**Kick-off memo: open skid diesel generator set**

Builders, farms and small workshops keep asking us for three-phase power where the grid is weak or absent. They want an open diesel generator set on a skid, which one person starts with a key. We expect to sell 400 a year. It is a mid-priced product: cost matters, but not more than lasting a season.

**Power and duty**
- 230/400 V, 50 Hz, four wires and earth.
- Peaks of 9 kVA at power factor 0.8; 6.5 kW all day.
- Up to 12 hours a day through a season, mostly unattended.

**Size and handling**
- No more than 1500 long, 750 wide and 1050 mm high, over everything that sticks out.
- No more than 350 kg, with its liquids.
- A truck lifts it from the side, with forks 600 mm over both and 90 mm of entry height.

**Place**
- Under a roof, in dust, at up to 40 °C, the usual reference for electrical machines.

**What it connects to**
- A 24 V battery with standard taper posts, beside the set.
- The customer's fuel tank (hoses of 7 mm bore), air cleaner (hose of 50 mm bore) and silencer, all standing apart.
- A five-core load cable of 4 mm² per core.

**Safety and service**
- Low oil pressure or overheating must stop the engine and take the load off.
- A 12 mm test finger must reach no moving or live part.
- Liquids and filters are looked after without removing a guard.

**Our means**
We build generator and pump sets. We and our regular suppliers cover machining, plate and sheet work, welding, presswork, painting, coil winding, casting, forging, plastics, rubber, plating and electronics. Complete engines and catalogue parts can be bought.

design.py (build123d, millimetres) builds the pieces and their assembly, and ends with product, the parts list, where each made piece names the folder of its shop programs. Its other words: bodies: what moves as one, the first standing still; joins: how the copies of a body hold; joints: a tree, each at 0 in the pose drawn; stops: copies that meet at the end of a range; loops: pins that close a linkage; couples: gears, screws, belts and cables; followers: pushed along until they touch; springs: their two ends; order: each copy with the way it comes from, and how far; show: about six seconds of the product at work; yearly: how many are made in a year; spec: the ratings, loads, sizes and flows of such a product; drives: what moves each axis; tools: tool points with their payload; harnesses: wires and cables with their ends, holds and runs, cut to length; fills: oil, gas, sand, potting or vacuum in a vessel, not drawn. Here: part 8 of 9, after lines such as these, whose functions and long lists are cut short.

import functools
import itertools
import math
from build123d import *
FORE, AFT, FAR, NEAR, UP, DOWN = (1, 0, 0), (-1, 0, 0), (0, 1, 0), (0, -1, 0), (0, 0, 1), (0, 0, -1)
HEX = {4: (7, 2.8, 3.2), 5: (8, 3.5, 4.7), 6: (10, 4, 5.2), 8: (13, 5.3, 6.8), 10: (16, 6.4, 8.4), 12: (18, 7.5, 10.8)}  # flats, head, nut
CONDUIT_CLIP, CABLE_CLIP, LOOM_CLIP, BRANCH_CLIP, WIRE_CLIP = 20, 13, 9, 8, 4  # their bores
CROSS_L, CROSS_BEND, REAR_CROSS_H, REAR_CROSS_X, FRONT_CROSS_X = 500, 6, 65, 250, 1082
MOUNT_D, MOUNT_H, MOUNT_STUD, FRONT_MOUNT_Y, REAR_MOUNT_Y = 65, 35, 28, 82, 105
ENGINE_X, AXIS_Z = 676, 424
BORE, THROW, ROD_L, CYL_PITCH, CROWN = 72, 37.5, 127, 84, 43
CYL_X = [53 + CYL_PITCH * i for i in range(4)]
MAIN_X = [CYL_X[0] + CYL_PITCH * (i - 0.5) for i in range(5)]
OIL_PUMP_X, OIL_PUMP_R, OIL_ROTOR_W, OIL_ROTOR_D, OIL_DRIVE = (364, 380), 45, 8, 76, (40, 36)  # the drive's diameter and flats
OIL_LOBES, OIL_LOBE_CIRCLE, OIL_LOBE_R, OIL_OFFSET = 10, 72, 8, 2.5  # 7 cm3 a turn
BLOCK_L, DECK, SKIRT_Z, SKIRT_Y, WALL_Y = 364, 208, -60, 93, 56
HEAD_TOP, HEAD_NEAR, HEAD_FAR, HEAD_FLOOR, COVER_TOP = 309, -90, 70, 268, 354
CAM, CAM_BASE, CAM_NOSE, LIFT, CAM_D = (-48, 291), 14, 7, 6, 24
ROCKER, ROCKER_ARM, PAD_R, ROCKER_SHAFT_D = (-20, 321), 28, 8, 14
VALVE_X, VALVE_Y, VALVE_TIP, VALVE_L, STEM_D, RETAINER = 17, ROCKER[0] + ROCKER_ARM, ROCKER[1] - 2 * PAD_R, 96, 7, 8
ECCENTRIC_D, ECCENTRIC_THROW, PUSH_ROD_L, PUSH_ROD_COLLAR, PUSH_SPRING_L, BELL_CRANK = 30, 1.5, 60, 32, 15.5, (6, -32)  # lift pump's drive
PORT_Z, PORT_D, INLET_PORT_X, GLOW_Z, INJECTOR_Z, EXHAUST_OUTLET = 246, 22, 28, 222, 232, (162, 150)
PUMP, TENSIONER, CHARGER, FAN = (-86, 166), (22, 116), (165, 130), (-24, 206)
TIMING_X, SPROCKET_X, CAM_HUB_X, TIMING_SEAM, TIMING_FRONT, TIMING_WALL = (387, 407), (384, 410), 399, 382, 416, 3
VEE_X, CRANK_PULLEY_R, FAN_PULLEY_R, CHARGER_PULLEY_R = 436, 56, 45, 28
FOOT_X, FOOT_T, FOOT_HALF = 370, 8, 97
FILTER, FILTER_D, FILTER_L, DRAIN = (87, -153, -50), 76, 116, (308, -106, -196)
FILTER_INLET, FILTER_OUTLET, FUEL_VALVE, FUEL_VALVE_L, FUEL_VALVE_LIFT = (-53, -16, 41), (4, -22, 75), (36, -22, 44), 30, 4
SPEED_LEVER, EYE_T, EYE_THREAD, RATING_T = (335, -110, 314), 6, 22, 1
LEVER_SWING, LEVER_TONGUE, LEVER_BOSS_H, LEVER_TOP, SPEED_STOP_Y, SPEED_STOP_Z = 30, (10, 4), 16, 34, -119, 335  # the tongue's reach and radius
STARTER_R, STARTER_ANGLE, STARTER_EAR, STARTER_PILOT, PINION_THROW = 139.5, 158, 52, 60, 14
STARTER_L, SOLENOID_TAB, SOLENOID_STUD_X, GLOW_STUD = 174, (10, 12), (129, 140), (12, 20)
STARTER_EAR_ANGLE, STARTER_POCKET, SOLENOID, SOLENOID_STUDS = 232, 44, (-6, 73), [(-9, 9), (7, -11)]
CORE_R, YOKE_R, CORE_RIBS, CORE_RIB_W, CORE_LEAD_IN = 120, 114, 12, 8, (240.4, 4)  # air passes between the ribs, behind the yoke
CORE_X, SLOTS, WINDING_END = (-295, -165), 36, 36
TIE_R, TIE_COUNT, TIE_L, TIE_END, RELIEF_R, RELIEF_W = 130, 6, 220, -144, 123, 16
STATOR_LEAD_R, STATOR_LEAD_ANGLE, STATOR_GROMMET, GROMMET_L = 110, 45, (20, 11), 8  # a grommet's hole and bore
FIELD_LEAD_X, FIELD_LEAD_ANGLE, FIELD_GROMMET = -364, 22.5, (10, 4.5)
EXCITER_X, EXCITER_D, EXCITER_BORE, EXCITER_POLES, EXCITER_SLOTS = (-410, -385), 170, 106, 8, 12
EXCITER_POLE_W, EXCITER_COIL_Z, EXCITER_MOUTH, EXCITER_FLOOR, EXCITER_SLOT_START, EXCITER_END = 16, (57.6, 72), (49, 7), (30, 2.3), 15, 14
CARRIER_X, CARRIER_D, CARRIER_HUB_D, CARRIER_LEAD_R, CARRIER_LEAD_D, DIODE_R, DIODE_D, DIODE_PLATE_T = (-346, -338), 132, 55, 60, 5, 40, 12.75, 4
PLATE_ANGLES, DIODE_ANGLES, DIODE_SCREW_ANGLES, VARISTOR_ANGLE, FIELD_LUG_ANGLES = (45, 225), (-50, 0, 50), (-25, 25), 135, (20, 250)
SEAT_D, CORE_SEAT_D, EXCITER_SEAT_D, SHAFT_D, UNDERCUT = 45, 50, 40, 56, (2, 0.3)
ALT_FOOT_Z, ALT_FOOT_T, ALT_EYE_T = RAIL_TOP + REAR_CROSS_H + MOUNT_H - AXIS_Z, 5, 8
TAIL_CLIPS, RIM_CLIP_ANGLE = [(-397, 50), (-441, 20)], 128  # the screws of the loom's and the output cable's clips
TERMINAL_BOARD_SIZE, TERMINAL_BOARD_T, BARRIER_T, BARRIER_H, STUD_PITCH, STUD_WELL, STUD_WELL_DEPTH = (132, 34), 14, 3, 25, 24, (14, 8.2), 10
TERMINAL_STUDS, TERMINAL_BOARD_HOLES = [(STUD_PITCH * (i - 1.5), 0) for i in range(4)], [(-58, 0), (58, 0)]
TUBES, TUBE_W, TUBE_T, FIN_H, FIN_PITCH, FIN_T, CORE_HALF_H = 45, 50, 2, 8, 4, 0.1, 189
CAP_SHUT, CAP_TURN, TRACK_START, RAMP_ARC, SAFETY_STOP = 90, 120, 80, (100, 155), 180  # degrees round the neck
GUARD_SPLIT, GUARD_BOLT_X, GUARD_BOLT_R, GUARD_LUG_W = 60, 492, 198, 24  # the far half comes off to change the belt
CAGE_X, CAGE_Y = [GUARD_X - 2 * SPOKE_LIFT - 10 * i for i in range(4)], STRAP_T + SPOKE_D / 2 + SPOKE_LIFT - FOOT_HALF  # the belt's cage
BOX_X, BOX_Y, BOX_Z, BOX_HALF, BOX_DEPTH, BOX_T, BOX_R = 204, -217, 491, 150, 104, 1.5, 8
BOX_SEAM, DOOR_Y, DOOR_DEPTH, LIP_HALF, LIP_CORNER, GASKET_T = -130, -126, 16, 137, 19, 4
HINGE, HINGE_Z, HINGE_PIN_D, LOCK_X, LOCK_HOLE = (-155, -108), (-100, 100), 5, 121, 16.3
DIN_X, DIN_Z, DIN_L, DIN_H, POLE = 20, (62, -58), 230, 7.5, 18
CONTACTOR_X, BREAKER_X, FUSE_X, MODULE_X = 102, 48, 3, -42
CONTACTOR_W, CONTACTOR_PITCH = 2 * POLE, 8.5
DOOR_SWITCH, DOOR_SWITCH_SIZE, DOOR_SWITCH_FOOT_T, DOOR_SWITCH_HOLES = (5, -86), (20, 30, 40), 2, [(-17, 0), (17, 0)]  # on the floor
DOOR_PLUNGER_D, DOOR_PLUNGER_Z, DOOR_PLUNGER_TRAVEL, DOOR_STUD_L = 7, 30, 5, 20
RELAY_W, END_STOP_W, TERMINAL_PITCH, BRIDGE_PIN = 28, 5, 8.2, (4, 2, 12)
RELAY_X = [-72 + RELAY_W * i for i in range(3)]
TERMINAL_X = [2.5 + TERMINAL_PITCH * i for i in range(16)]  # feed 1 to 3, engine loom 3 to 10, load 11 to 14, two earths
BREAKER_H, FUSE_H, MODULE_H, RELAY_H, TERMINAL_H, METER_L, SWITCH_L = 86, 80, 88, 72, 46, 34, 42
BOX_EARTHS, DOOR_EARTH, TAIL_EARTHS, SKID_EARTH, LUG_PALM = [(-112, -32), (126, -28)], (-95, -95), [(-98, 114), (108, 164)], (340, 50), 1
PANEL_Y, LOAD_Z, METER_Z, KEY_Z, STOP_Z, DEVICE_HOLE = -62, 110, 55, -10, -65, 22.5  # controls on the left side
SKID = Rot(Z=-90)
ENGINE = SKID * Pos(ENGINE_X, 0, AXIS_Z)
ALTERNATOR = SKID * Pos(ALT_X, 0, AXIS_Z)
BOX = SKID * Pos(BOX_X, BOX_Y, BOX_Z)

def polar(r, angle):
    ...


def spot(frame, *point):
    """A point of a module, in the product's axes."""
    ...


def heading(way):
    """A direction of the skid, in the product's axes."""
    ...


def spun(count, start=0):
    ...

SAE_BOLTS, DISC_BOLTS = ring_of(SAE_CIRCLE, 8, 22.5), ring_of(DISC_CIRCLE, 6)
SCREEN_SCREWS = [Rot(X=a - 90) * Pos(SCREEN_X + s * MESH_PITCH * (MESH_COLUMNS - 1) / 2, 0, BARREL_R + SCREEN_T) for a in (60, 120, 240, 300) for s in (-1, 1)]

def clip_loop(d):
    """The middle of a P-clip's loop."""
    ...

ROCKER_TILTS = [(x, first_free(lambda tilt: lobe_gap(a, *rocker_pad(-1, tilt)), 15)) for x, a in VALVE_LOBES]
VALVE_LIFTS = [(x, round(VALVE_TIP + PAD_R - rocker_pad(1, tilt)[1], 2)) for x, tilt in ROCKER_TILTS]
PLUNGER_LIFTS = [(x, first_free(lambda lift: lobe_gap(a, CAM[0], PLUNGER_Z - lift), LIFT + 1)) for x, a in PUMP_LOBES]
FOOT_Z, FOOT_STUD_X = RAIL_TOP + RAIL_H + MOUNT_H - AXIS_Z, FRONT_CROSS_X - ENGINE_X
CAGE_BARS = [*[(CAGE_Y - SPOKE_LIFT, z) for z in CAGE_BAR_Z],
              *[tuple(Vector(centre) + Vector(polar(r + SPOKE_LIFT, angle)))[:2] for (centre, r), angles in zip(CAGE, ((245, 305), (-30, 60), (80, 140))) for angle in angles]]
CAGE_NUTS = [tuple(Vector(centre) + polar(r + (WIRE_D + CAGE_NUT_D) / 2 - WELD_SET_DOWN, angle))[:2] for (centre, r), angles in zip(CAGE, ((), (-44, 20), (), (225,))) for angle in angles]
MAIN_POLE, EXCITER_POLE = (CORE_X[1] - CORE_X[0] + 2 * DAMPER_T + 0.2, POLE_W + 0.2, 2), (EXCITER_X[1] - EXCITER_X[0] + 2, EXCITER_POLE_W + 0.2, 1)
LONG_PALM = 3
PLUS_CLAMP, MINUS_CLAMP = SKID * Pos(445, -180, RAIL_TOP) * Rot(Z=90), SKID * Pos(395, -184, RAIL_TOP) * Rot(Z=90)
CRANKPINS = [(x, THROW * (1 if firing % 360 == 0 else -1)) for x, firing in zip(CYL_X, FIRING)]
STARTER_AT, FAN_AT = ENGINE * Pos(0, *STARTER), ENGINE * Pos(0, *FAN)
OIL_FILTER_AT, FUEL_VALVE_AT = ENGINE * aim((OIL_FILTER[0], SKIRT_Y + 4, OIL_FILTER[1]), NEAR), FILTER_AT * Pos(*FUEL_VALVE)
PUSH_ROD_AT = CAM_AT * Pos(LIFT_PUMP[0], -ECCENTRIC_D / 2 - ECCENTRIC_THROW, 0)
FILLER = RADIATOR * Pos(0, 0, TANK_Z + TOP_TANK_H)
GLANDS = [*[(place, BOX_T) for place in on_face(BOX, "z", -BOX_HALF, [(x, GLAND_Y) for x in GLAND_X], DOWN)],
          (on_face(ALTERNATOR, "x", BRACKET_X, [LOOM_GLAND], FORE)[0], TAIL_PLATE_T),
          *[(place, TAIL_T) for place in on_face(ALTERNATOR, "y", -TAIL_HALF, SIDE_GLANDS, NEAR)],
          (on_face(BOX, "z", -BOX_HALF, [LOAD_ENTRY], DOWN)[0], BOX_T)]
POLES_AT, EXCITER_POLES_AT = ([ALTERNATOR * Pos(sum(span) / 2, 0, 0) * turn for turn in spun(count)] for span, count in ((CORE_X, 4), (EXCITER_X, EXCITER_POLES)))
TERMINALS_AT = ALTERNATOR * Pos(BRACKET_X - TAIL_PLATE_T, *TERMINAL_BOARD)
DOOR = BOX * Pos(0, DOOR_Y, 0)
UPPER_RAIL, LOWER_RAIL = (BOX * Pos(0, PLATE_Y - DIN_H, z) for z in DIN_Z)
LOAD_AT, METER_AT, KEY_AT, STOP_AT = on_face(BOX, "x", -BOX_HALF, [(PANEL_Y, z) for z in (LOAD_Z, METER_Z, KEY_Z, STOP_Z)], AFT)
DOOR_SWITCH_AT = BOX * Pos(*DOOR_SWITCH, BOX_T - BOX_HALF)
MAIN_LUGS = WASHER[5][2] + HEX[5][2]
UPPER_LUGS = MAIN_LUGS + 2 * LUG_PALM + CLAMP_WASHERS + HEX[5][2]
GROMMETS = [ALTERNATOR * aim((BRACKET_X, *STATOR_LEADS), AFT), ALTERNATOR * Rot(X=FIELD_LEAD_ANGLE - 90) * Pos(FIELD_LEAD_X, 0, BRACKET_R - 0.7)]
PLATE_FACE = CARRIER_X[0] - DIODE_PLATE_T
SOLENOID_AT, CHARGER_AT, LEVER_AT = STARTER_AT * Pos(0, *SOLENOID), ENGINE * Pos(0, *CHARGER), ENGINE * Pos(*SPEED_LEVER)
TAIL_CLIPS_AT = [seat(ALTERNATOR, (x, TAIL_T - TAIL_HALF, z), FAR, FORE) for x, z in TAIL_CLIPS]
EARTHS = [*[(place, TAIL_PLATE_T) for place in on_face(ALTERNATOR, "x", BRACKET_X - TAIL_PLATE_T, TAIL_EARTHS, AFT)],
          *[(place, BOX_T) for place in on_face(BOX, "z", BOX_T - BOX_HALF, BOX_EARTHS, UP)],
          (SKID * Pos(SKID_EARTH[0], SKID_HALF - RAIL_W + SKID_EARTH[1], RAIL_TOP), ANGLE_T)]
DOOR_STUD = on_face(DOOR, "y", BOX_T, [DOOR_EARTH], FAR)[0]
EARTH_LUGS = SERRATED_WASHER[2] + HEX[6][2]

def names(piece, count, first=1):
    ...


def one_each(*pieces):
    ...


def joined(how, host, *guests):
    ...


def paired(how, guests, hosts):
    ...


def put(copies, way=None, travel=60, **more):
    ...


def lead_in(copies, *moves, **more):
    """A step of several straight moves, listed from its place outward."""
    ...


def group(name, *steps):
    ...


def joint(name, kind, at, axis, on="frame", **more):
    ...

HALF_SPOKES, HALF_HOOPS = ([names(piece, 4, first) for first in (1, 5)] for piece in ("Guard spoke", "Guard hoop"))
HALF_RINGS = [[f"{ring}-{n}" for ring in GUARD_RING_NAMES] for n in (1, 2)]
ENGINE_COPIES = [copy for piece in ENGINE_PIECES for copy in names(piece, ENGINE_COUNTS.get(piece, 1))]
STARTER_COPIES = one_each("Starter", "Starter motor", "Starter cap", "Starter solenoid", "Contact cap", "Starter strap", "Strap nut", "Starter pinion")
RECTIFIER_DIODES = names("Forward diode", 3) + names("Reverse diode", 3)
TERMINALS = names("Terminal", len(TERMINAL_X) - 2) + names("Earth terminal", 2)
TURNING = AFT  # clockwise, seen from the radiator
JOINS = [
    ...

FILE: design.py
    *joined("weld", "Near rail-1", *one_each("Rear end plate", "Front end plate", "Rear post", "Front post", "Coupler plate")),
    *paired("weld", one_each("Rear shoe", "Front shoe") * 2, names("Bearer", 2) + names("Shoe cap", 2)),
    *joined("rests", "Near rail-1", "Plus clamp-1", "Minus clamp-1"),
    ["Ring gear-1", "Flywheel-1", "press"],  # shrunk on hot
    *joined("press", "Flywheel housing-1", *names("Drive rivet", 2)),
    ["Inlet elbow-1", "Inlet sleeve-1", "weld"],
    ["Inlet sleeve-1", "Inlet manifold-1", "press"],
    *joined("weld", "Front foot-1", *names("Cradle arm", 2)),
    *paired("weld", names("Cradle pad", 2), names("Cradle arm", 2)),
    *joined("weld", "Cradle plate-1", *names("Cradle arm", 2)),
    *joined("press", "Fan pulley-1", *names("Fan bearing outer", 2)),
    *[join for spokes, hoops, rings in zip(HALF_SPOKES, HALF_HOOPS, HALF_RINGS) for spoke in spokes for join in joined("weld", spoke, *hoops, *rings)],  # resistance welds
    *paired("weld", names("Guard strap", 2), ["Guard ring F-1", "Guard ring E-2"]),
    *paired("weld", names("Guard lug", 4), [spokes[edge] for spokes in HALF_SPOKES for edge in (0, -1)]),
    *[join for hoop in names("Belt guard hoop", 2) for join in joined("weld", hoop, *names("Belt guard pillar", len(CAGE_NUTS)))],

    *[join for hoop in names("Belt guard hoop", len(CAGE_X)) for join in joined("weld", hoop, *names("Belt guard bar", len(CAGE_BARS)))],
    *joined("weld", "Belt guard hoop-1", *HALF_SPOKES[0]),
    ["Belt guard tab-1", "Belt guard bar-1", "weld"],
    *[join for header in names("Header", 2) for join in joined("solder", header, *names("Core tube", TUBES), "Near side plate-1", "Far side plate-1")],
    *paired("solder", names("Core fin", TUBES + 1), ["Near side plate-1", *names("Core tube", TUBES)]),
    *paired("solder", names("Core fin", TUBES + 1), [*names("Core tube", TUBES), "Far side plate-1"]),
    *joined("solder", "Top tank-1", "Header-1", "Hose neck-1", "Filler neck-1"),
    *joined("solder", "Bottom tank-1", "Header-2", "Hose neck-2", "Drain boss-1", *names("Saddle", 2)),
    *paired("weld", names("Saddle stud", 2), names("Saddle", 2)),
    ["Overflow pipe-1", "Filler neck-1", "solder"],
    ["Stay ear-1", "Near side plate-1", "weld"],
    *paired("clamp", names("Hose clip", 4), ["Top hose-1"] * 2 + ["Bottom hose-1"] * 2),
    ["Chafe sleeve-1", "Top hose-1", "press"],  # stretched over it
    *paired("tie", names("Sleeve tie", 2), ["Chafe sleeve-1"] * 2),
    *joined("press", "Rotor shaft-1", *one_each("Rotor core", "Exciter rotor", "Diode carrier", "Rotor fan", "Coupling hub", "Rotor bearing inner")),
    *paired("press", RECTIFIER_DIODES, ["Diode plate-1"] * 3 + ["Diode plate-2"] * 3),
    *[join for plate in names("Damper plate", 2) for join in joined("weld", plate, *names("Damper bar", 16))],
    *paired("snap", one_each("Rotor circlip", "Pulley circlip"), one_each("Rotor shaft", "Fan pulley")),
    ["Varistor-1", "Diode carrier-1", "glue"],
    *joined("glue", "Exciter stator-1", *names("Magnet", 2)),
    # The varnish bonds each winding to its insulation, and that to its core
    *joined("glue", "Rotor core-1", *names("Pole wrap", 4), *names("Pole collar", 8), *names("Coil pin", 8), *names("Hub liner", 4)),
    *[join for n in range(1, 5) for join in joined("glue", f"Coil spacer-{n}", f"Field coil-{n}", f"Field coil-{n % 4 + 1}")],
    *joined("glue", "Exciter stator-1", *names("Exciter pole wrap", EXCITER_POLES)),
    *paired("glue", names("Field coil", 4) + names("Exciter coil", EXCITER_POLES), names("Pole wrap", 4) + names("Exciter pole wrap", EXCITER_POLES)),
    *[join for host in one_each("Exciter rotor", "Exciter winding") for join in joined("glue", host, *names("Exciter liner", EXCITER_SLOTS), *names("Exciter wedge", EXCITER_SLOTS))],
    *[join for host in one_each("Stator core", "Stator winding") for join in joined("glue", host, *names("Slot liner", SLOTS), *names("Slot wedge", SLOTS))],
    *paired("press", one_each("Stator core", "Exciter stator"), one_each("Stator frame", "Rear bracket")),
    *joined("weld", "Stator frame-1", "Alternator foot-1", "Alternator eye-1"),
    ["Tail side-1", "Tail box-1", "weld"],
    *joined("weld", "Tail plate-1", "Tail box-1", "Tail side-1"),
    *joined("weld", "Box wall-1", *one_each("Box back", "Box floor", "Box rim"), *names("Hinge knuckle", 4)),
    *paired("press", names("Hinge pin", 2), ["Hinge knuckle-2", "Hinge knuckle-4"]),
    *joined("weld", "Box floor-1", "Box back-1", "Box rim-1"),
    *joined("weld", "Box rim-1", *names("Rim corner", 4)),
    *joined("weld", "Door-1", "Door stud-1", *names("Hinge leaf", 2)),
    *joined("press", "Rear bracket-1", "Stator grommet-1", "Field grommet-1"),
    ["Door gasket-1", "Door-1", "glue"],
    ["Hour meter-1", "Box wall-1", "snap"],
    *joined("snap", "DIN rail-1", *one_each("Breaker", "Contactor", "Fuse holder", "Protection relay"), *names("End stop", 2)),
    *joined("press", "Terminal bridge-1", *names("Terminal", 3)),
    *joined("snap", "DIN rail-2", *names("Relay", 3), *TERMINALS, *names("End stop", 2, 3)),
]

JOINTS = [
    joint("crankshaft", "hinge", spot(ENGINE, MAIN_X[2], 0, 0), TURNING),
    *[joint(f"rod {n}", "hinge", spot(ENGINE, x, 0, z), TURNING, on="crankshaft") for n, (x, z) in enumerate(CRANKPINS, 1)],
    *[joint(f"piston {n}", "slide", spot(ENGINE, x, 0, z + ROD_L), UP, range=[-THROW - z, THROW - z]) for n, (x, z) in enumerate(CRANKPINS, 1)],
    joint("camshaft", "hinge", spot(ENGINE, MAIN_X[2], *CAM), TURNING),
    *[joint(f"rocker {n}", "hinge", spot(ENGINE, x, *ROCKER), AFT, range=[-tilt, 12.5 - tilt]) for n, (x, tilt) in enumerate(ROCKER_TILTS, 1)],
    *[joint(f"valve {n}", "slide", spot(ENGINE, x, VALVE_Y, HEAD_FLOOR), DOWN, range=[-lift, LIFT - lift]) for n, (x, lift) in enumerate(VALVE_LIFTS, 1)],
    *[joint(f"plunger {n}", "slide", spot(ENGINE, x, CAM[0], INJECTOR_Z), DOWN, range=[-lift, LIFT - lift]) for n, (x, lift) in enumerate(PLUNGER_LIFTS, 1)],
    joint("oil pump", "hinge", spot(ENGINE, OIL_PUMP_X[0] + OIL_ROTOR_W / 2, 0, OIL_OFFSET), TURNING),
    joint("push rod", "slide", spot(PUSH_ROD_AT, 0, -PUSH_ROD_COLLAR, 0), NEAR, range=[-2 * ECCENTRIC_THROW, 0]),
    joint("fuel valve", "slide", spot(FUEL_VALVE_AT, 0, 0, 0), FORE, range=[0, FUEL_VALVE_LIFT]),
    joint("water pump", "hinge", spot(ENGINE, BLOCK_L, *PUMP), TURNING),
    joint("tensioner", "hinge", spot(ENGINE, TIMING_X[0], *TENSIONER), TURNING),
    joint("fan", "hinge", spot(ENGINE, VEE_X, *FAN), TURNING),
    joint("charger", "hinge", spot(ENGINE, VEE_X, *CHARGER), TURNING),
    joint("starter pinion", "slide", spot(STARTER_AT, 0, 0, 0), AFT, range=[0, PINION_THROW]),  # it also turns
    joint("speed lever", "hinge", spot(ENGINE, *SPEED_LEVER), UP, range=[-LEVER_SWING, LEVER_SWING], holds_by=["Lever spring-1", "Governor-1"]),
    joint("drain cock", "hinge", spot(ENGINE, *DRAIN), UP, range=[0, 90], holds_by=["Drain lever-1", "Drain cock-1"]),
    joint("door", "hinge", spot(BOX, *HINGE, 0), DOWN, range=[0, 198], after={"lock": 90}, holds_by="hand"),  # until its edge meets the knuckles
    joint("lock", "hinge", spot(DOOR, LOCK_X, 0, 0), FAR, on="door", range=[0, 90], holds_by=["Lock barrel-1", "Lock body-1"]),
    joint("breaker", "hinge", spot(UPPER_RAIL, BREAKER_X, -62, 0), FORE, range=[0, 60], holds_by=["Breaker handle-1", "Breaker-1"]),
    joint("start key", "hinge", spot(KEY_AT, 0, 0, 0), FORE, range=[0, 90], holds_by=["Start key-1", "Key switch-1"]),  # springs back to 30
    joint("stop button", "slide", spot(STOP_AT, 0, 0, 0), FORE, range=[0, 5], holds_by=["Stop button-1", "Stop switch-1"]),
    joint("load knob", "hinge", spot(LOAD_AT, 0, 0, 0), FORE, range=[0, 90], holds_by=["Load knob-1", "Load switch-1"]),
    joint("door plunger", "slide", spot(DOOR_SWITCH_AT, 0, 0, DOOR_PLUNGER_Z), NEAR, range=[0, DOOR_PLUNGER_TRAVEL]),
]

# Hoses that are "threaded" are bent and pushed on, and belts that are "wound" are laid on slack
ORDER = [
    put(one_each("Rear shoe", "Front shoe")), put(names("Shoe cap", 2), NEAR), put(names("Bearer", 2), UP), put(one_each("Near rail", "Far rail"), UP),
    put(one_each("Rear end plate", "Front end plate"), NEAR),
    put(one_each("Rear cross member", "Front cross member", "Rear post", "Front post", "Coupler plate"), UP),
    put(names("Isolator", 4), UP), put(names("Skid nut", 4), DOWN, 25), put(names("Fuel coupler", 2), NEAR), put(names("Coupler nut", 2), FAR),
    group("flywheel", put("Flywheel-1"), put("Ring gear-1", FORE)),
    group("cradle", put("Front foot-1"), put("Cradle arm-1", NEAR), put("Cradle arm-2", FAR), put("Cradle pad-1", NEAR), put("Cradle pad-2", FAR), put("Cradle plate-1", UP)),
    group("inlet", put("Inlet sleeve-1"), put("Inlet elbow-1", NEAR)),
    group("plus plate", put("Diode plate-1"), put(names("Forward diode", 3), AFT)),
    group("minus plate", put("Diode plate-2"), put(names("Reverse diode", 3), AFT)),
    group("armature", put("Exciter rotor-1"), put(names("Exciter liner", EXCITER_SLOTS), AFT), put("Exciter winding-1", in_place="wound"),
          put(names("Exciter wedge", EXCITER_SLOTS), AFT)),
    group("rectifier", put("Diode carrier-1"), put("@plus plate", AFT), put("@minus plate", AFT), put(names("Diode plate screw", 4), FORE),
          put(names("Diode plate washer", 4) + ["Varistor-1"], AFT), put(names("Contact nut", 4, 5), AFT)),
    group("poles", put("Rotor core-1"), put("Damper plate-1", AFT), put("Damper plate-2", FORE), put(names("Damper bar", 16), FORE, 150), put(names("Coil pin", 8), FORE, 180)),
    group("rotor", put("Rotor shaft-1"), put(names("Rotor key", 2), UP), put("@poles", AFT, 330),
          *[put(f"Hub liner-{n}", (0, *polar(1, 90 * n + 45))) for n in range(1, 5)],
          put(names("Pole collar", 4), FORE, 90), put(names("Pole collar", 4, 5), AFT, 90), put(names("Pole wrap", 4), in_place="wound"), put(names("Field coil", 4), in_place="wound"),
          put(names("Coil spacer", 4), FORE, 170), put("Exciter key-1", UP), put("@rectifier", AFT, 130), put("@armature", AFT, 100),
          put(one_each("Rotor bearing inner", "Rotor bearing outer"), AFT), put("Rotor circlip-1", AFT), put("Rotor fan-1", FORE, 150), put("Coupling hub-1", FORE, 110),
          put("Coupling disc-1", FORE), put("Coupling disc-2", FORE), put("Clamp ring-1", FORE), put(names("Flange bolt", 6, 11), FORE)),
    group("wound core", put("Stator core-1"), put(names("Slot liner", SLOTS), FORE, 140), put("Stator winding-1", in_place="wound"), put(names("Slot wedge", SLOTS), FORE, 180)),
    group("stator", put("Stator frame-1"), put("Alternator foot-1", DOWN), put("Alternator eye-1", UP), put("@wound core", FORE, 190), put("Set screw-2", DOWN)),
    group("rear bracket", put("Exciter stator-1"), put(names("Magnet", 2), FORE), put(names("Exciter pole wrap", EXCITER_POLES), in_place="wound"), put(names("Exciter coil", EXCITER_POLES), in_place="wound"),
          put("Rear bracket-1", AFT, 110), put("Exciter screw-1", DOWN), put("Wave washer-1", FORE, 130),
          put("Bearing O-ring-1", FORE, 130), put("Stator grommet-1", AFT), put("Field grommet-1", (0, *polar(1, FIELD_LEAD_ANGLE)))),
    group("terminals", put("Terminal board-1"), put(names("Terminal stud", 4), FORE), put(names("Terminal washer", 4), AFT), put(names("Terminal nut", 4), AFT)),
    group("tail box", put("Tail box-1"), put("Tail side-1", FAR), put("Tail plate-1", FORE), put("@terminals", AFT), put(names("Terminal board screw", 2), AFT), put(names("Tail nut", 2), FORE),
          put(names("Regulator pillar", 4), UP, 100), put(names("Regulator screw", 4), FAR), put("Regulator board-1", NEAR, 30), lead_in(names("Regulator screw", 4, 5), (0, -40, 0), (0, 0, 120)),
          put("Gland-3", FORE), put("Gland nut-3", AFT), put(names("Gland", 2, 4), NEAR), put(names("Gland nut", 2, 4), FAR), put(names("Earth stud", 2), FORE),
          put(names("Earth lock washer", 2), AFT), put(names("Earth nut", 2), AFT),
          put(names("Tail clip screw", 2), NEAR), put(names("Cable clip", 2), FAR), put(names("Tail nut", 2, 3), FAR)),
    # The alternator is built and tested by itself. Its leads are threaded before the rotor goes in from the drive end
    group("alternator", put("@stator"), put("Adapter-1", FORE, 90), put(names("Tie rod", TIE_COUNT), AFT, 250), put("@rear bracket", AFT, 40), put("@tail box", AFT, 130),
          put(names("Tie nut", TIE_COUNT), AFT, 130), put("@rotor", FORE, 470)),
    group("fan hub", put("Fan pulley-1"), put(["Fan bearing inner-2", "Fan bearing outer-2"], AFT), put(one_each("Bearing spacer", "Outer spacer"), AFT),
          put(["Fan bearing inner-1", "Fan bearing outer-1"], AFT), put("Pulley circlip-1", AFT)),
    group("belt guard", put(names("Belt guard bar", len(CAGE_BARS))), put(names("Belt guard hoop", len(CAGE_X)), FORE), put("Belt guard tab-1", NEAR),
          put(names("Belt guard pillar", len(CAGE_NUTS)), FORE), put("Belt guard front-1", FORE), put(names("Belt guard screw", len(CAGE_NUTS)), FORE)),
    *[group(half, put(HALF_SPOKES[n]), put(HALF_RINGS[n], FORE, 80), put(HALF_HOOPS[n], FORE, 80), put(names("Guard lug", 2, 2 * n + 1), FORE), put(f"Guard strap-{n + 1}", AFT))
      for n, half in enumerate(("near guard", "far guard"))],
    group("guard", put("@near guard"), put("@belt guard", AFT, 100), put("@far guard", FORE, 180), put(names("Guard bolt", 2), (0, *polar(1, GUARD_SPLIT - 90))),
          put(names("Guard nut", 2), (0, *polar(1, GUARD_SPLIT + 90)))),
    group("power unit", put(ENGINE_COPIES),
          put("Flywheel housing-1", AFT), put(names("Flange bolt", 6), AFT, 150), put(names("Pad bolt", 2) + ["Rating plate-1"], NEAR), put(names("Drive rivet", 2), NEAR),
          put("@flywheel", AFT, 130), put(names("Flywheel bolt", 6), AFT, 130),
          lead_in(STARTER_COPIES, (24, 0, 0), (0, -10, 22), (0, -120, 0)),
          lead_in("Starter screw-1", (28, 0, 0), (0, -90, 0)), lead_in("Starter screw-2", (200, 0, 0), (0, -150, 0)),
          put("@alternator", AFT), *[lead_in(f"Adapter bolt-{n}", (-40, 0, 0), (0, *at)) for n, at in enumerate(SAE_BOLTS, 1)],
          *[lead_in(f"Disc {piece}-{n}", (-72, 0, 0), (0, *polar(130, 60 * n - 10))) for n in range(1, 7) for piece in ("washer", "bolt")],  # through the air outlets
          *[lead_in(f"Screen-{n}", (0, 8 * s, 0), (-9, 0, 0), (0, 200 * s, 0)) for n, s in ((1, -1), (2, 1))], put("Conduit clip-1", UP),
          *[put(f"Screen screw-{n}", tuple(place.z_axis.direction)) for n, place in enumerate(SCREEN_SCREWS, 1)],
          put("@cradle", FORE, 120), put(names("Flange bolt", 4, 7), FORE), put("@inlet", NEAR), put("Set screw-1", DOWN, 20),
          put("Lifting eye-1", NEAR), put("Stay-1", NEAR), put(names("Eye screw", 2), NEAR), put("Far eye-1", FAR), put(names("Bracket bolt", 2), FAR)),
    put("@power unit", UP, 500), *[lead_in([f"Foot nut-{n}", f"Foot nut-{n + 2}"], (0, 0, 25), (0, 250 * s, 0)) for n, s in ((1, -1), (2, 1))],
    put("Belt adjuster-1", FORE), put(names("Adjuster washer", 2), FORE), put(names("Bracket bolt", 2, 3), FORE),
    put("Pulley key-1", UP, 8), put("Belt guard back-1", FORE), put(names("Belt guard screw", 3, 4), FORE),
    put("Crank pulley-1", FORE), put("Pulley washer-1", FORE), put("Pulley bolt-1", FORE),
    put("Fan spindle-1", FORE), put("@fan hub", FORE), put("Spindle washer-1", FORE), put("Spindle bolt-1", FORE), put("Fan belt-1", in_place="wound"),
    put("@guard", FORE, 140), put(["Strap screw-1", "Tab bolt-1"], NEAR), put("Strap screw-2", FAR), put("Guard nut-3", FAR, 15),
    put("Fan-1", FORE), put(names("Fan washer", 4), FORE), put(names("Fan bolt", 4), FORE),
    group("side plate", put("Near side plate-1"), put("Stay ear-1", AFT)),
    *[group(f"saddle {n}", put(f"Saddle-{n}"), put(f"Saddle stud-{n}", DOWN)) for n in (1, 2)],
    group("radiator", put("Header-2"), put(names("Core tube", TUBES), UP), put(names("Core fin", TUBES + 1), FORE), put("Header-1", UP),
          put("@side plate", NEAR), put("Far side plate-1", FAR), put("Top tank-1", UP), put("Bottom tank-1", DOWN), put(names("Hose neck", 2) + ["Drain boss-1"], AFT),
          put("Filler neck-1", UP), put("Overflow pipe-1", FAR), put("@saddle 1", DOWN), put("@saddle 2", DOWN), put(names("Bobbin", 2), DOWN),
          put("Drain washer-1", AFT), put("Drain plug-1", AFT), put("Shroud-1", AFT), put(names("Shroud washer", 8), AFT), put(names("Shroud bolt", 8), AFT),
          lead_in(names("Radiator nut", 4), (15, 0, 0), (0, -40, 0)), lead_in(names("Radiator nut", 4, 5), (15, 0, 0), (0, 40, 0)), put("Buffer-1", AFT), put("Radiator nut-9", FORE, 20),
          put(names("Duct screw", 6), FORE), lead_in(names("Duct nut", 3), (-15, 0, 0), (0, -40, 0)), lead_in(names("Duct nut", 3, 4), (-15, 0, 0), (0, 40, 0))),
    put("@radiator", FORE, 150), put(names("Bobbin bolt", 2), DOWN),
    put(one_each("Radiator cap", "Cap seal"), UP, turn={"at": spot(FILLER, 0, 0, 0), "axis": UP, "angle": CAP_TURN}),
    put("Radiator nut-10", AFT, 20),
    put("Top hose-1", in_place="threaded"), put("Chafe sleeve-1", along="Top hose-1"), put(names("Hose clip", 2), along="Top hose-1"), put(names("Sleeve tie", 2), in_place="tied"),
    put("Bottom hose-1", in_place="threaded"), put(names("Hose clip", 2, 3), along="Bottom hose-1"),
    group("switchgear", put("Mounting plate-1"), put(names("DIN rail", 2), NEAR), put(names("Switchgear screw", 4), NEAR), put(names("Switchgear nut", 4), FAR),
          put(one_each("Breaker", "Breaker handle"), NEAR), put(one_each("Contactor", "Fuse holder"), NEAR), put("Protection relay-1", NEAR),
          *[put(device, NEAR) for device in names("Relay", 3) + TERMINALS], put(["Terminal bridge-1", *names("End stop", 4)], NEAR)),
    group("door", put("Door-1"), put("Door stud-1", FAR), put(names("Hinge leaf", 2), AFT), put("Door gasket-1", FAR), put(one_each("Lock body", "Lock barrel"), NEAR),
          put("Earth lock washer-6", FAR), put(["Lock nut-1", "Earth nut-6"], FAR), put("Lock cam-1", FAR), put("Lock screw-1", FAR),
          put("Earth spring washer-6", FAR), put("Earth nut-12", FAR)),
    group("control box", put("Box back-1"), put("Box wall-1", NEAR), put("Box floor-1", NEAR, 130), put("Box rim-1", NEAR), put(names("Rim corner", 4), NEAR), put(names("Hinge knuckle", 4), AFT),
          put(names("Earth stud", 2, 3), DOWN), put(names("Earth lock washer", 2, 3), UP, 26), put(names("Earth nut", 2, 3), UP, 26)),
    put("@control box", NEAR), put(names("Box bolt", 4), FAR, 30), put(names("Box pillar", 4), NEAR, 130),
    put(["Feed gland-1", "Gland-1", "Gland-2", "Load entry plug-1"], DOWN, 30), put(["Feed gland nut-1", *names("Gland nut", 2), "Gland nut-6"], UP, 20),
    put("@switchgear", NEAR, 130), put(names("Plate nut", 4), NEAR, 130), put(one_each("Plus clamp", "Minus clamp"), UP, 30),
    put("Conduit clip-2", UP), put("Clip screw-1", (0, *polar(1, RIM_CLIP_ANGLE))),
    lead_in("Loom clip-1", (-3, 0, 0), (0, 200, 60)), lead_in("Clip screw-2", (-12, 0, 0), (0, 200, 60)),
    *[lead_in(copy, *moves) for clips, screws, moves in (
        (names("Loom clip", 2, 2), names("Clip screw", 2, 3), [(0, 100, 0)]),
        ("Branch clip-1", "Clip screw-5", [(0, -12, 0), (20, 0, 0), (0, 0, 40), (0, -120, 0)]), ("Wire clip-1", "Clip screw-6", [(0, -12, 0), (0, -120, 40)]),
        ("Wire clip-2", "Clip screw-7", [(0, 12, 0), (-120, 0, 0), (0, 120, 0)])) for copy in (clips, screws)],
    lead_in(one_each("Door switch", "Door plunger"), (0, 0, 18), (0, -80, 0)), put(names("Switchgear screw", 2, 5), DOWN, 30), lead_in(names("Switchgear nut", 2, 5), (0, 0, 20), (0, -80, 0)),
    put("Hour meter-1", AFT), put(one_each("Key switch", "Start key"), AFT), put(one_each("Stop switch", "Stop button"), AFT), put(one_each("Load switch", "Load knob"), AFT),
    put(names("Switch nut", 3), FORE, 45),
    put("Solenoid nut-1", FORE, 20), put("Charger nut-1", AFT, 20), put(names("Contact nut", 4), NEAR, 40),
    put("Skid earth stud-1", DOWN), put("Earth lock washer-5", UP), put("Earth nut-5", UP),
    *[put(names(piece, count, first + done), AFT, 130) for count, done in ((4, 0), (2, 4)) for piece, first in (("Terminal washer", 5), ("Terminal spring washer", 1), ("Terminal nut", 5))],
    *[step for piece, first in (("Earth spring washer", 1), ("Earth nut", 7))
      for step in (put(names(piece, 2, first), AFT, 130), lead_in(names(piece, 2, first + 2), (0, 0, 20), (0, -130, 0)), put(f"{piece}-{first + 4}", UP, 30))],
    lead_in("Bond spring washer-1", (0, 0, 20), (0, 250, 0)),
    *[lead_in([f"Foot nut-{n}", f"Foot nut-{n + 2}"], (0, 0, 20), (0, 250 * s, 0)) for n, s in ((5, -1), (6, 1))],
    lead_in("@door", (-8.5, 0, 0), (0, -60, 0), turn={"at": spot(BOX, LIP_HALF + 2 * BOX_T, BOX_T - BOX_DEPTH, 0), "axis": UP, "angle": 10}),  # hooked in by its cam
    put(names("Hinge pin", 2), UP, 50),
    put("Louvre panel-1", AFT), put(names("Tail screw", 4), AFT), put("Tail lid-1", UP), put(names("Tail screw", 2, 5), AFT), put(names("Tail screw", 2, 7), FAR),
]


def way_in(frame, way):
    """A direction of a module, in the product's axes."""
    return spot(Location((0, 0, 0), frame.orientation), *way)


def end(frame, on, by, at, out, row=None, **more):
    return {"on": on, "by": by, "at": spot(frame, *at), "out": way_in(frame, out), **({"row": way_in(frame, row)} if row else {}), **more}


def gripped(by, place, z):
    return {"by": by, "at": spot(place, 0, 0, z), "along": way_in(place, UP)}


def in_gland(n):
    return gripped(f"Gland-{n}" if n else "Feed gland-1", GLANDS[n][0], 8)


def in_clip(by, place, d):
    return {"by": by, "at": spot(place, 0, *clip_loop(d)), "along": way_in(place, FORE)}


def stuck(by, on, at, along):
    """Tape or glue on the rotor; the varnish bonds it afterwards."""
    return {"by": by, "on": on, **loose(at, along, ALTERNATOR)}


def loose(at, along, frame=SKID):
    return {"at": spot(frame, *at), "along": way_in(frame, along)}


def run(*via, frame=SKID, dressed=True, **more):
    """Ends, holds, free lengths and points of the frame along which the fitter leads it."""
    return {"via": [spot(frame, *v) if isinstance(v, tuple) else v for v in via], "dressed": dressed, **more}


def runs(frame, *vias):
    return [run(*via, frame=frame) for via in vias]


def single_lead(name, net, wire, amps, a, b, length, *points, frame=SKID, dressed=True, **more):
    return {"name": name, "ends": {"a": a, "b": b}, "runs": [run("a", length, *points, "b", frame=frame, dressed=dressed)], "wires": [[net, "a.1", "b.1", wire, amps]], **more}


def rotor_lead(name, net, wire, amps, a, b, holds, *via):
    """A lead that is held against its own pull at 1500 rpm."""
    return {**single_lead(name, net, wire, amps, a, b, *via, frame=ALTERNATOR, after="Rotor bearing inner-1"), "holds": holds}


def stripped(at, along, frame):
    """Where a cable's sheath ends."""
    return {"by": "strip", **loose(at, along, frame)}


def hose_pair(name, outside, colour, ends, ties, *vias):
    """Two fuel hoses, from the first end to the second and from the third to the fourth, tied together between two places."""
    a, b, c, d = ends
    return {"name": name, "ends": ends, "holds": ties, "runs": [run(*via, dressed=False, **({"cover": "ties"} if {via[0], via[-1]} == set(ties) else {})) for via in vias],
            "cables": [{"kind": f"{colour} fuel hose {outside}x7", "colour": colour, "d": outside, "from": start, "to": finish} for start, finish in ((a, b), (c, d))]}


def glow_end(n, out, lift=0):
    return end(ENGINE, f"Glow plug-{n}", "ring M4", (CYL_X[n - 1], HEAD_NEAR - GLOW_STUD[0] - lift, GLOW_Z), out, NEAR)


def din_end(rail, on, x, high, out, pitch=6, **more):
    """Ferrules in the top or the bottom of a device on a rail."""
    return end(rail, on, "ferrule", (x, -20, out[2] * high / 2), out, FORE, pitch=pitch, **more)


def terminal_end(first, last, out):
    return din_end(LOWER_RAIL, TERMINALS[(first + last) // 2 - 1], (TERMINAL_X[first - 1] + TERMINAL_X[last - 1]) / 2, TERMINAL_H, out, TERMINAL_PITCH)


def stud_end(n, level, out, row=AFT):
    return end(TERMINALS_AT, f"Terminal stud-{n}", "ring M5", (STUD_LUGS[level], *TERMINAL_STUDS[n - 1]), out, row)


def earth_end(on, place, out):
    return {**end(place, on, "ring M6", (0, 0, EARTH_LUGS), UP, UP), "out": heading(out)}


def around_x(x, r, angle):
    return x, *polar(r, angle)


def plate_end(angle):
    """A lug on a diode plate, under a spring washer and a nut."""
    return end(ALTERNATOR, f"Diode plate-{1 + (angle > VARISTOR_ANGLE)}", "ring M4", around_x(PLATE_FACE, DIODE_R, angle), around_x(0, 1, angle), AFT)


def field_end(n, face):
    """A field coil's START or FINISH, on its bevelled end."""
    return end(POLES_AT[n - 1], f"Field coil-{n}", "solder", (face[0] * (MAIN_POLE[0] / 2 + 16), 0, 41), face)


def exciter_end(n, face, side, **more):
    return end(ALTERNATOR * spun(EXCITER_POLES)[n - 1], f"Exciter coil-{n}", "solder", (EXCITER_X[face == FORE] + 10 * face[0], 7 * side, 64), face, **more)


# All coils of a kind are wound the same way round, with the start at the drive end and the finish at the other.
# Neighbours are linked start to start and finish to finish, so the current's sense, and with it the pole, changes from each to the next.
START, FINISH = FORE, AFT
FIELD_LINKS, EXCITER_LINKS = list(zip((4, 1, 2), itertools.cycle((START, FINISH)))), list(zip((8, 1, 2, 3, 4, 5, 6), itertools.cycle((FINISH, START))))
LINK_TAPES = {START: (-134, SHAFT_D / 2 + 1.4), FINISH: (-328, 46 / 2 + 1.4)}  # x, radius
STUD_LUGS = [-TERMINAL_BOARD_T - h for h in (MAIN_LUGS + LUG_PALM, UPPER_LUGS, UPPER_LUGS + LUG_PALM)]
FIELD_AMPS, EXCITER_AMPS = 10.4, 1.2  # at 10 kVA and a power factor of 0.8
PHASES = [("L1", "brown"), ("L2", "black"), ("L3", "grey"), ("N", "blue")]
EARTH_WIRE, FIELD_WIRE, EXCITER_WIRE, CONTROL_WIRE = "4 mm2 flex green-yellow", "1 mm2 silicone white", "0.75 mm2 silicone 600 V white", "1 mm2 flex"

# Supplies and loads
# - Stator, 230/400 V 14.4 A: Stator leads, studs, Output cable, 15 A breaker, Contactor links, contactor, Load wires, terminals 11 to 14. The Star link earths the star point in the tail box.
# - Excitation: auxiliary winding (80 V), regulator, exciter coils (51 V, 1.2 A); exciter winding, six diodes, field coils (43 V, 10.4 A). The regulator senses L3 to N.
# - Battery, 24 V, standing apart: Battery plus lead to the starter (200 A for seconds), Battery minus lead from the engine's foot.
# - Control feed, fused at 30 A, to the bridged terminals 1 to 3, and on in 6 mm2: charger (20 A), start relay (15 A for seconds), glow relay (20 A for seconds), 5 A fuse.
# - Behind that fuse, the door switch and the stop button: key switch, protection relay, the relays' coils, hour meter and fuel solenoid. They return by the charger's earth tab.
# - The contactor's coil (0.2 A) hangs on the load switch and the protection relay's running contact, which closes 5 s after the charger's D+ comes up.
#   So door, stop button, key and the oil and heat trips all shut the fuel and drop the contactor. Two wires of 1 mm2 at one clamp share a twin ferrule.
HARNESSES = [
    *[single_lead(f"Diode lead {n + 1}", f"E{n % 3 + 1}", FIELD_WIRE, 6, end(ALTERNATOR, "Exciter winding-1", "lead", around_x(EXCITER_X[1] + EXCITER_END, DIODE_R, angle + 20), FORE),
                  end(ALTERNATOR, diode, "solder", around_x(CARRIER_X[0] - 15, DIODE_R, angle + 1), around_x(0, 1, angle + 100)), 18, frame=ALTERNATOR, after="Rotor bearing inner-1")
      for n, (diode, angle) in enumerate(zip(RECTIFIER_DIODES, [side + a for side in PLATE_ANGLES for a in DIODE_ANGLES]))],
    *[rotor_lead(f"Field {pole} lead", net, FIELD_WIRE, FIELD_AMPS, plate_end(angle), field_end(n, FINISH),
                 {"hole": stuck("glue", "Diode carrier-1", around_x(sum(CARRIER_X) / 2, CARRIER_LEAD_R, angle), FORE)}, 16, "hole", 41)
      for pole, net, n, angle in zip(("plus", "minus"), ("FIELD+", "FIELD-"), (4, 3), FIELD_LUG_ANGLES)],
    *[rotor_lead(f"Field link {n}", f"FIELD{n}", FIELD_WIRE, FIELD_AMPS, field_end(n, face), field_end(n % 4 + 1, face),
                 {"shaft": stuck("tape", "Rotor shaft-1", around_x(*LINK_TAPES[face], 90 * n + 45), around_x(0, 1, 90 * n + 135))}, 36, "shaft", 36) for n, face in FIELD_LINKS],
    *[rotor_lead(f"Varistor {pole} lead", net, EXCITER_WIRE, 0.1, plate_end(VARISTOR_ANGLE + 65 * s),
                 end(ALTERNATOR * Rot(X=VARISTOR_ANGLE - 90), "Varistor-1", "solder", (CARRIER_X[0] - 3, -3 * s, DIODE_R + 7.4), UP),
                 {"face": stuck("glue", "Diode carrier-1", around_x(CARRIER_X[0] - 1.6, CARRIER_LEAD_R - 2, VARISTOR_ANGLE + 35 * s), around_x(0, -s, VARISTOR_ANGLE + 35 * s + 90))}, 33, "face", 35)
      for pole, net, s in (("plus", "FIELD+", -1), ("minus", "FIELD-", 1))],
    *[single_lead(f"Exciter link {n}", f"F{n}", EXCITER_WIRE, EXCITER_AMPS, exciter_end(n, face, -1), exciter_end(n % EXCITER_POLES + 1, face, 1), 43,
                  around_x(sum(EXCITER_X) / 2 + 29.5 * face[0], 62, 45 * n + 67.5), frame=ALTERNATOR, after="Exciter coil-8") for n, face in EXCITER_LINKS],
    {"name": "Exciter leads", "after": "Tie nut-6",
     "ends": {"regulator": {"board": "Regulator board-1", "ref": "J2", "keyed": "red housing", "fitted_in_place": True},
              "plus": exciter_end(8, START, 1, after="Exciter coil-8"), "minus": exciter_end(7, START, -1, after="Exciter coil-8")},
     "holds": {"grommet": gripped("Field grommet-1", GROMMETS[1], -3)},
     "runs": runs(ALTERNATOR, ("regulator", 104, "grommet"), ("grommet", 41, "plus"), ("grommet", 41, "minus")),
     "wires": [["F+", "regulator.1", "plus.1", "0.75 mm2 silicone 600 V red", EXCITER_AMPS], ["F-", "regulator.2", "minus.1", EXCITER_WIRE, EXCITER_AMPS]]},
    {"name": "Stator leads", "after": "Tie nut-6",
     "ends": {"winding": end(ALTERNATOR * Rot(X=STATOR_LEAD_ANGLE - 90), "Stator winding-1", "lead", (CORE_X[0] - 12, 0, YOKE_R - 6), (-1, 0, 0.1), FAR, pitch=4),
              "regulator": {"board": "Regulator board-1", "ref": "J1", "keyed": "yellow housing", "fitted_in_place": True},
              **{net: stud_end(n, 0, DOWN, FORE) for n, (net, _) in enumerate(PHASES, 1)}},
     "holds": {"grommet": gripped("Stator grommet-1", GROMMETS[0], -3), "fork": loose((-398, 62, 94), (-0.5, -0.8, 0.5), ALTERNATOR)},
     "runs": runs(ALTERNATOR, ("winding", 40, "grommet"), ("grommet", 59, "fork"), *[("fork", length, net) for (net, _), length in zip(PHASES, (118, 94, 75, 60))],
                  ("fork", 66, "regulator")),
     "wires": [*[[net, f"winding.{n}", f"{net}.1", f"2.5 mm2 silicone 600 V {colour}", 14.4] for n, (net, colour) in enumerate(PHASES, 1)],
               *[[f"Z{n}", f"winding.{4 + n}", f"regulator.{n}", "0.75 mm2 silicone 600 V yellow", EXCITER_AMPS] for n in (1, 2)]]},
    {"name": "Sensing leads", "after": "Terminal nut-8",
     "ends": {"regulator": {"board": "Regulator board-1", "ref": "J3", "keyed": "white housing"}, "L3": stud_end(3, 1, UP), "N": stud_end(4, 2, UP)},
     "holds": {"fork": loose((-412, 45, 168), (-1, 0.8, -0.3), ALTERNATOR)},
     "runs": runs(ALTERNATOR, ("L3", 52, (-392, 20, 171), "fork"), ("N", 39, (-392, 37, 171), "fork"), ("fork", 98, (-428, 52, 145), (-429, 58, 115), "regulator")),
     "wires": [["L3", "L3.1", "regulator.1", "1 mm2 silicone 600 V grey", 0.01], ["N", "N.1", "regulator.2", "1 mm2 silicone 600 V blue", 0.01]]},
    single_lead("Star link", "N>PE", EARTH_WIRE, 0, stud_end(4, 1, FAR), earth_end("Earth stud-2", EARTHS[1][0], NEAR), 60, (-382, 66, 153), frame=ALTERNATOR, after="Terminal nut-8"),

    {"name": "Output cable", "after": "Earth nut-5",
     "ends": {"stator": end(TERMINALS_AT, "Terminal board-1", "ring M5", (STUD_LUGS[0], 0, 0), DOWN, AFT,
                            pins={str(n): spot(TERMINALS_AT, STUD_LUGS[0], *stud) for n, stud in enumerate(TERMINAL_STUDS, 1)}),
              "frame": earth_end("Earth stud-1", EARTHS[0][0], (0, -0.3, -1)), "earth terminal": terminal_end(15, 15, UP),
              "tail strip": stripped((35, *clip_loop(CABLE_CLIP)), FORE, TAIL_CLIPS_AT[1]), "box strip": stripped((132, -72, -50), UP, BOX),
              "breaker": din_end(UPPER_RAIL, "Breaker-1", BREAKER_X, BREAKER_H, DOWN, POLE)},
     "holds": {"clip": in_clip("Cable clip-2", TAIL_CLIPS_AT[1], CABLE_CLIP), "tail": in_gland(5), "box": in_gland(2)},
     "runs": [*runs(ALTERNATOR, ("stator", 178, (-415, -100, 104), "tail strip"), ("frame", 121, (-368, -106, 74), (-394, -100, 72), (-412, -114, 88), "tail strip")),
              run("tail strip", 35, "clip", 195, (120, -92, 336), "tail", 325, (135, -215, 284), (200, -255, 262), (275, -275, 258), "box", 117, "box strip", dressed=False),
              *runs(BOX, ("box strip", 146, (126, -82, -14), (70, -78, -14), "breaker"), ("box strip", 106, (128, -66, 5), (119, -48, 5), "earth terminal"))],
     "cables": [{"kind": "5x4 cable", "d": 12.6, "from": "tail strip", "to": "box strip",
                 "cores": [*[[net, str(n), str(n), colour, 14.4] for n, (net, colour) in enumerate(PHASES, 1)], ["PE", "5", "5", "green-yellow", 0]]}],
     "wires": [*[[net, f"{a}.{n}", f"{b}.{n}", f"4 mm2 flex 600 V {colour}", 14.4] for a, b in (("stator", "tail strip"), ("box strip", "breaker")) for n, (net, colour) in enumerate(PHASES, 1)],
               ["PE", "frame.1", "tail strip.5", EARTH_WIRE], ["PE", "box strip.5", "earth terminal.1", EARTH_WIRE]]},
    single_lead("Box bond", "PE", EARTH_WIRE, 0, terminal_end(16, 16, DOWN), earth_end("Earth stud-4", EARTHS[3][0], NEAR), 61, frame=BOX, after="Earth nut-5"),
    {"name": "Contactor links", "after": "Earth terminal-2",
     "ends": {"breaker": din_end(UPPER_RAIL, "Breaker-1", BREAKER_X, BREAKER_H, UP, POLE), "contactor": din_end(UPPER_RAIL, "Contactor-1", CONTACTOR_X, BREAKER_H, UP, CONTACTOR_PITCH)},
     "runs": [run("breaker", 72, "contactor")],
     "wires": [[f"LINK {net}", f"breaker.{n}", f"contactor.{n}", f"4 mm2 flex 600 V {colour}", 14.4] for n, (net, colour) in enumerate(PHASES, 1)]},
    {"name": "Load wires", "after": "Earth terminal-2",
     "ends": {"contactor": din_end(UPPER_RAIL, "Contactor-1", CONTACTOR_X, BREAKER_H, DOWN, CONTACTOR_PITCH), "terminals": terminal_end(11, 14, UP)},
     "runs": [run("contactor", 45, "terminals")],
     "wires": [[f"LOAD {net}", f"contactor.{n}", f"terminals.{n}", f"4 mm2 flex 600 V {colour}", 14.4] for n, (net, colour) in enumerate(PHASES, 1)]},
    single_lead("Skid bond", "PE", "10 mm2 flex green-yellow", 0, end(SKID, "Isolator-4", "ring M10", (REAR_CROSS_X, REAR_MOUNT_Y, AXIS_Z + ALT_FOOT_Z + ALT_FOOT_T + HEX[10][2]), FAR, UP),
                earth_end("Skid earth stud-1", EARTHS[4][0], NEAR), 212, (262, 150, 282), (315, 150, 262), (338, 145, 200), after="Earth nut-5"),
    {"name": "Door bond", "after": "Earth nut-5",
     "ends": {"box": earth_end("Earth stud-3", EARTHS[2][0], NEAR), "door": earth_end("Door stud-1", DOOR_STUD, AFT)},
     "runs": [run("box", 205, (-100, -85, -120), (-120, -95, -95), "door", frame=BOX, dressed=False)],
     "wires": [["PE", "box.1", "door.1", EARTH_WIRE]]},
    single_lead("Battery plus lead", "+24V", "35 mm2 flex red", 25, end(PLUS_CLAMP, "Plus clamp-1", "screw", (62, 0, 9), FORE),
                end(SOLENOID_AT, "Starter solenoid-1", "ring M8", (SOLENOID_STUD_X[0], *SOLENOID_STUDS[0]), (0, -1, -0.2), FORE), 831,
                (445, -62, 174), (452, -64, 232), (474, -195, 232), (478, -222, 265), (495, -226, 303), (535, -222, 320), (589, -215, 347), (637, -203, 393),
                (677, -203, 424), (736, -206, 433), (795, -215, 424), (826, -220, 439), (838, -220, 474), (832, -212, 509), (815, -188, 545), after="Switch nut-2"),
    single_lead("Battery minus lead", "0V", "35 mm2 flex grey", 25, end(MINUS_CLAMP, "Minus clamp-1", "screw", (62, 0, 9), FORE),
                end(SKID, "Isolator-1", "ring M10", (FRONT_CROSS_X, -FRONT_MOUNT_Y - LONG_PALM, AXIS_Z + FOOT_Z + FOOT_T + HEX[10][2]), NEAR, UP), 938,
                (395, -62, 175), (408, -25, 177), (440, -11, 179), (471, -22, 180), (520, -62, 181), (571, -106, 182), (622, -152, 182), (655, -176, 188), (700, -212, 182), (756, -244, 172),
                (830, -258, 171), (900, -243, 172), (945, -205, 190), (978, -172, 217), (1040, -156, 228), (1082, -142, 262), after="Switch nut-2"),
    {"name": "Control feed", "after": "Switch nut-2",
     "ends": {"battery": end(PLUS_CLAMP, "Plus clamp-1", "screw", (30, 0, 27), UP), "terminal": terminal_end(1, 1, DOWN)},
     "holds": {"conduit end": loose((200, -266, 241), (-1, -0.3, 0.1)), "gland": in_gland(0)},
     "runs": [run("battery", 319, (436, -156, 235), (385, -180, 272), (325, -197, 268), (265, -238, 248), "conduit end", cover="red conduit 8"),
              run("conduit end", 118, (162, -277, 258), "gland", cover="shrink"), run("gland", 95, (-22, -52, -116), "terminal", frame=BOX)],
     "wires": [["FEED", "battery.1", "terminal.1", "6 mm2 flex red", 20]]},
    {"name": "Control loom", "after": "Switch nut-2",
     "ends": {"terminals": terminal_end(1, 10, UP), "coil": end(UPPER_RAIL, "Contactor-1", "ferrule", (CONTACTOR_X, -38, BREAKER_H / 2), UP, FORE, pitch=CONTACTOR_PITCH),
              "door": end(DOOR_SWITCH_AT, "Door switch-1", "ferrule", (-DOOR_SWITCH_SIZE[0] / 2, -4, DOOR_PLUNGER_Z), AFT, FAR, pitch=6),
              **{name: din_end(LOWER_RAIL, f"Relay-{n}", x, RELAY_H, UP) for n, (name, x) in enumerate(zip(("fuel", "glow", "start"), RELAY_X), 1)},  # coil, coil, contact, contact
              "protection": din_end(UPPER_RAIL, "Protection relay-1", MODULE_X, MODULE_H, DOWN),
              "fuse in": din_end(UPPER_RAIL, "Fuse holder-1", FUSE_X, FUSE_H, DOWN), "fuse out": din_end(UPPER_RAIL, "Fuse holder-1", FUSE_X, FUSE_H, UP),
              **{name: end(BOX, on, "ferrule", (deep - BOX_HALF, PANEL_Y, z), FORE, FAR, pitch=4.5)
                 for name, on, deep, z in (("meter", "Hour meter-1", METER_L, METER_Z), ("key", "Key switch-1", SWITCH_L, KEY_Z), ("stop", "Stop switch-1", SWITCH_L, STOP_Z),
                                           ("load", "Load switch-1", SWITCH_L, LOAD_Z))}},
     "holds": {**{name: loose((x, -78, 0), AFT, BOX) for name, x in (("right", 5), ("middle", -25), ("left", -55))}, "top": loose((-62, -52, 122), FORE, BOX)},
     "runs": [*runs(BOX, ("terminals", 64, "right"), ("fuse in", 46, "right"), ("right", 51, "start"), ("right", 67, "protection"), ("middle", 50, "glow"), ("left", 48, "fuel"),
                    ("left", 53, "key"), ("left", 85, (-90, -72, 25), "meter"), ("left", 93, (-92, -80, -30), "stop"),
                    ("left", 166, (-70, -92, -25), (-62, -92, -105), "door"), ("left", 175, (-88, -64, 10), (-90, -44, 36), (-90, -41, 105), "top"),
                    ("load", 45, "top"), ("top", 75, (-12, -43, 124), "fuse out"), ("top", 174, (20, -62, 126), (88, -60, 126), "coil")),
              run("right", 30, "middle", cover="ties"), run("middle", 30, "left", cover="ties")],
     "wires": [*[[net, a, b, f"6 mm2 flex {colour}", 10] for net, a, b, colour in (
                   ("FEED", "terminals.1", "glow.3", "red"), ("FEED", "terminals.2", "start.3", "red"), ("FEED", "terminals.3", "fuse in.1", "red"),
                   ("START", "start.4", "terminals.5", "white"), ("GLOW", "glow.4", "terminals.6", "grey"))],
               *[[net, a, b, f"{CONTROL_WIRE} red", 2] for net, a, b in (
                   ("FUSED", "fuse out.1", "door.1"), ("SHUT", "door.2", "stop.1"), ("ARMED", "stop.2", "key.1"), ("ARMED", "stop.2", "fuel.3"), ("FUEL", "fuel.4", "terminals.7"))],
               *[[net, a, b, f"{CONTROL_WIRE} black", 0.2] for net, a, b in (
                   ("RUN", "key.2", "protection.1"), ("PREHEAT", "key.3", "glow.1"), ("CRANK", "key.4", "start.1"), ("HOLD", "protection.3", "fuel.1"), ("HOLD", "protection.3", "meter.1"),
                   ("READY", "protection.7", "load.1"), ("OIL", "terminals.8", "protection.4"), ("HEAT", "terminals.9", "protection.5"), ("D+", "terminals.10", "protection.6"))],
               *[["0V", a, b, f"{CONTROL_WIRE} brown", 0.5] for a, b in itertools.pairwise(("terminals.4", "start.2", "glow.2", "fuel.2", "meter.2", "protection.2"))],
               ["CLOSE", "load.2", "coil.1", f"{CONTROL_WIRE} 600 V black", 0.2], ["0V", "protection.2", "coil.2", f"{CONTROL_WIRE} 600 V brown", 0.2]]},
    {"name": "Engine loom", "after": "Switch nut-2",
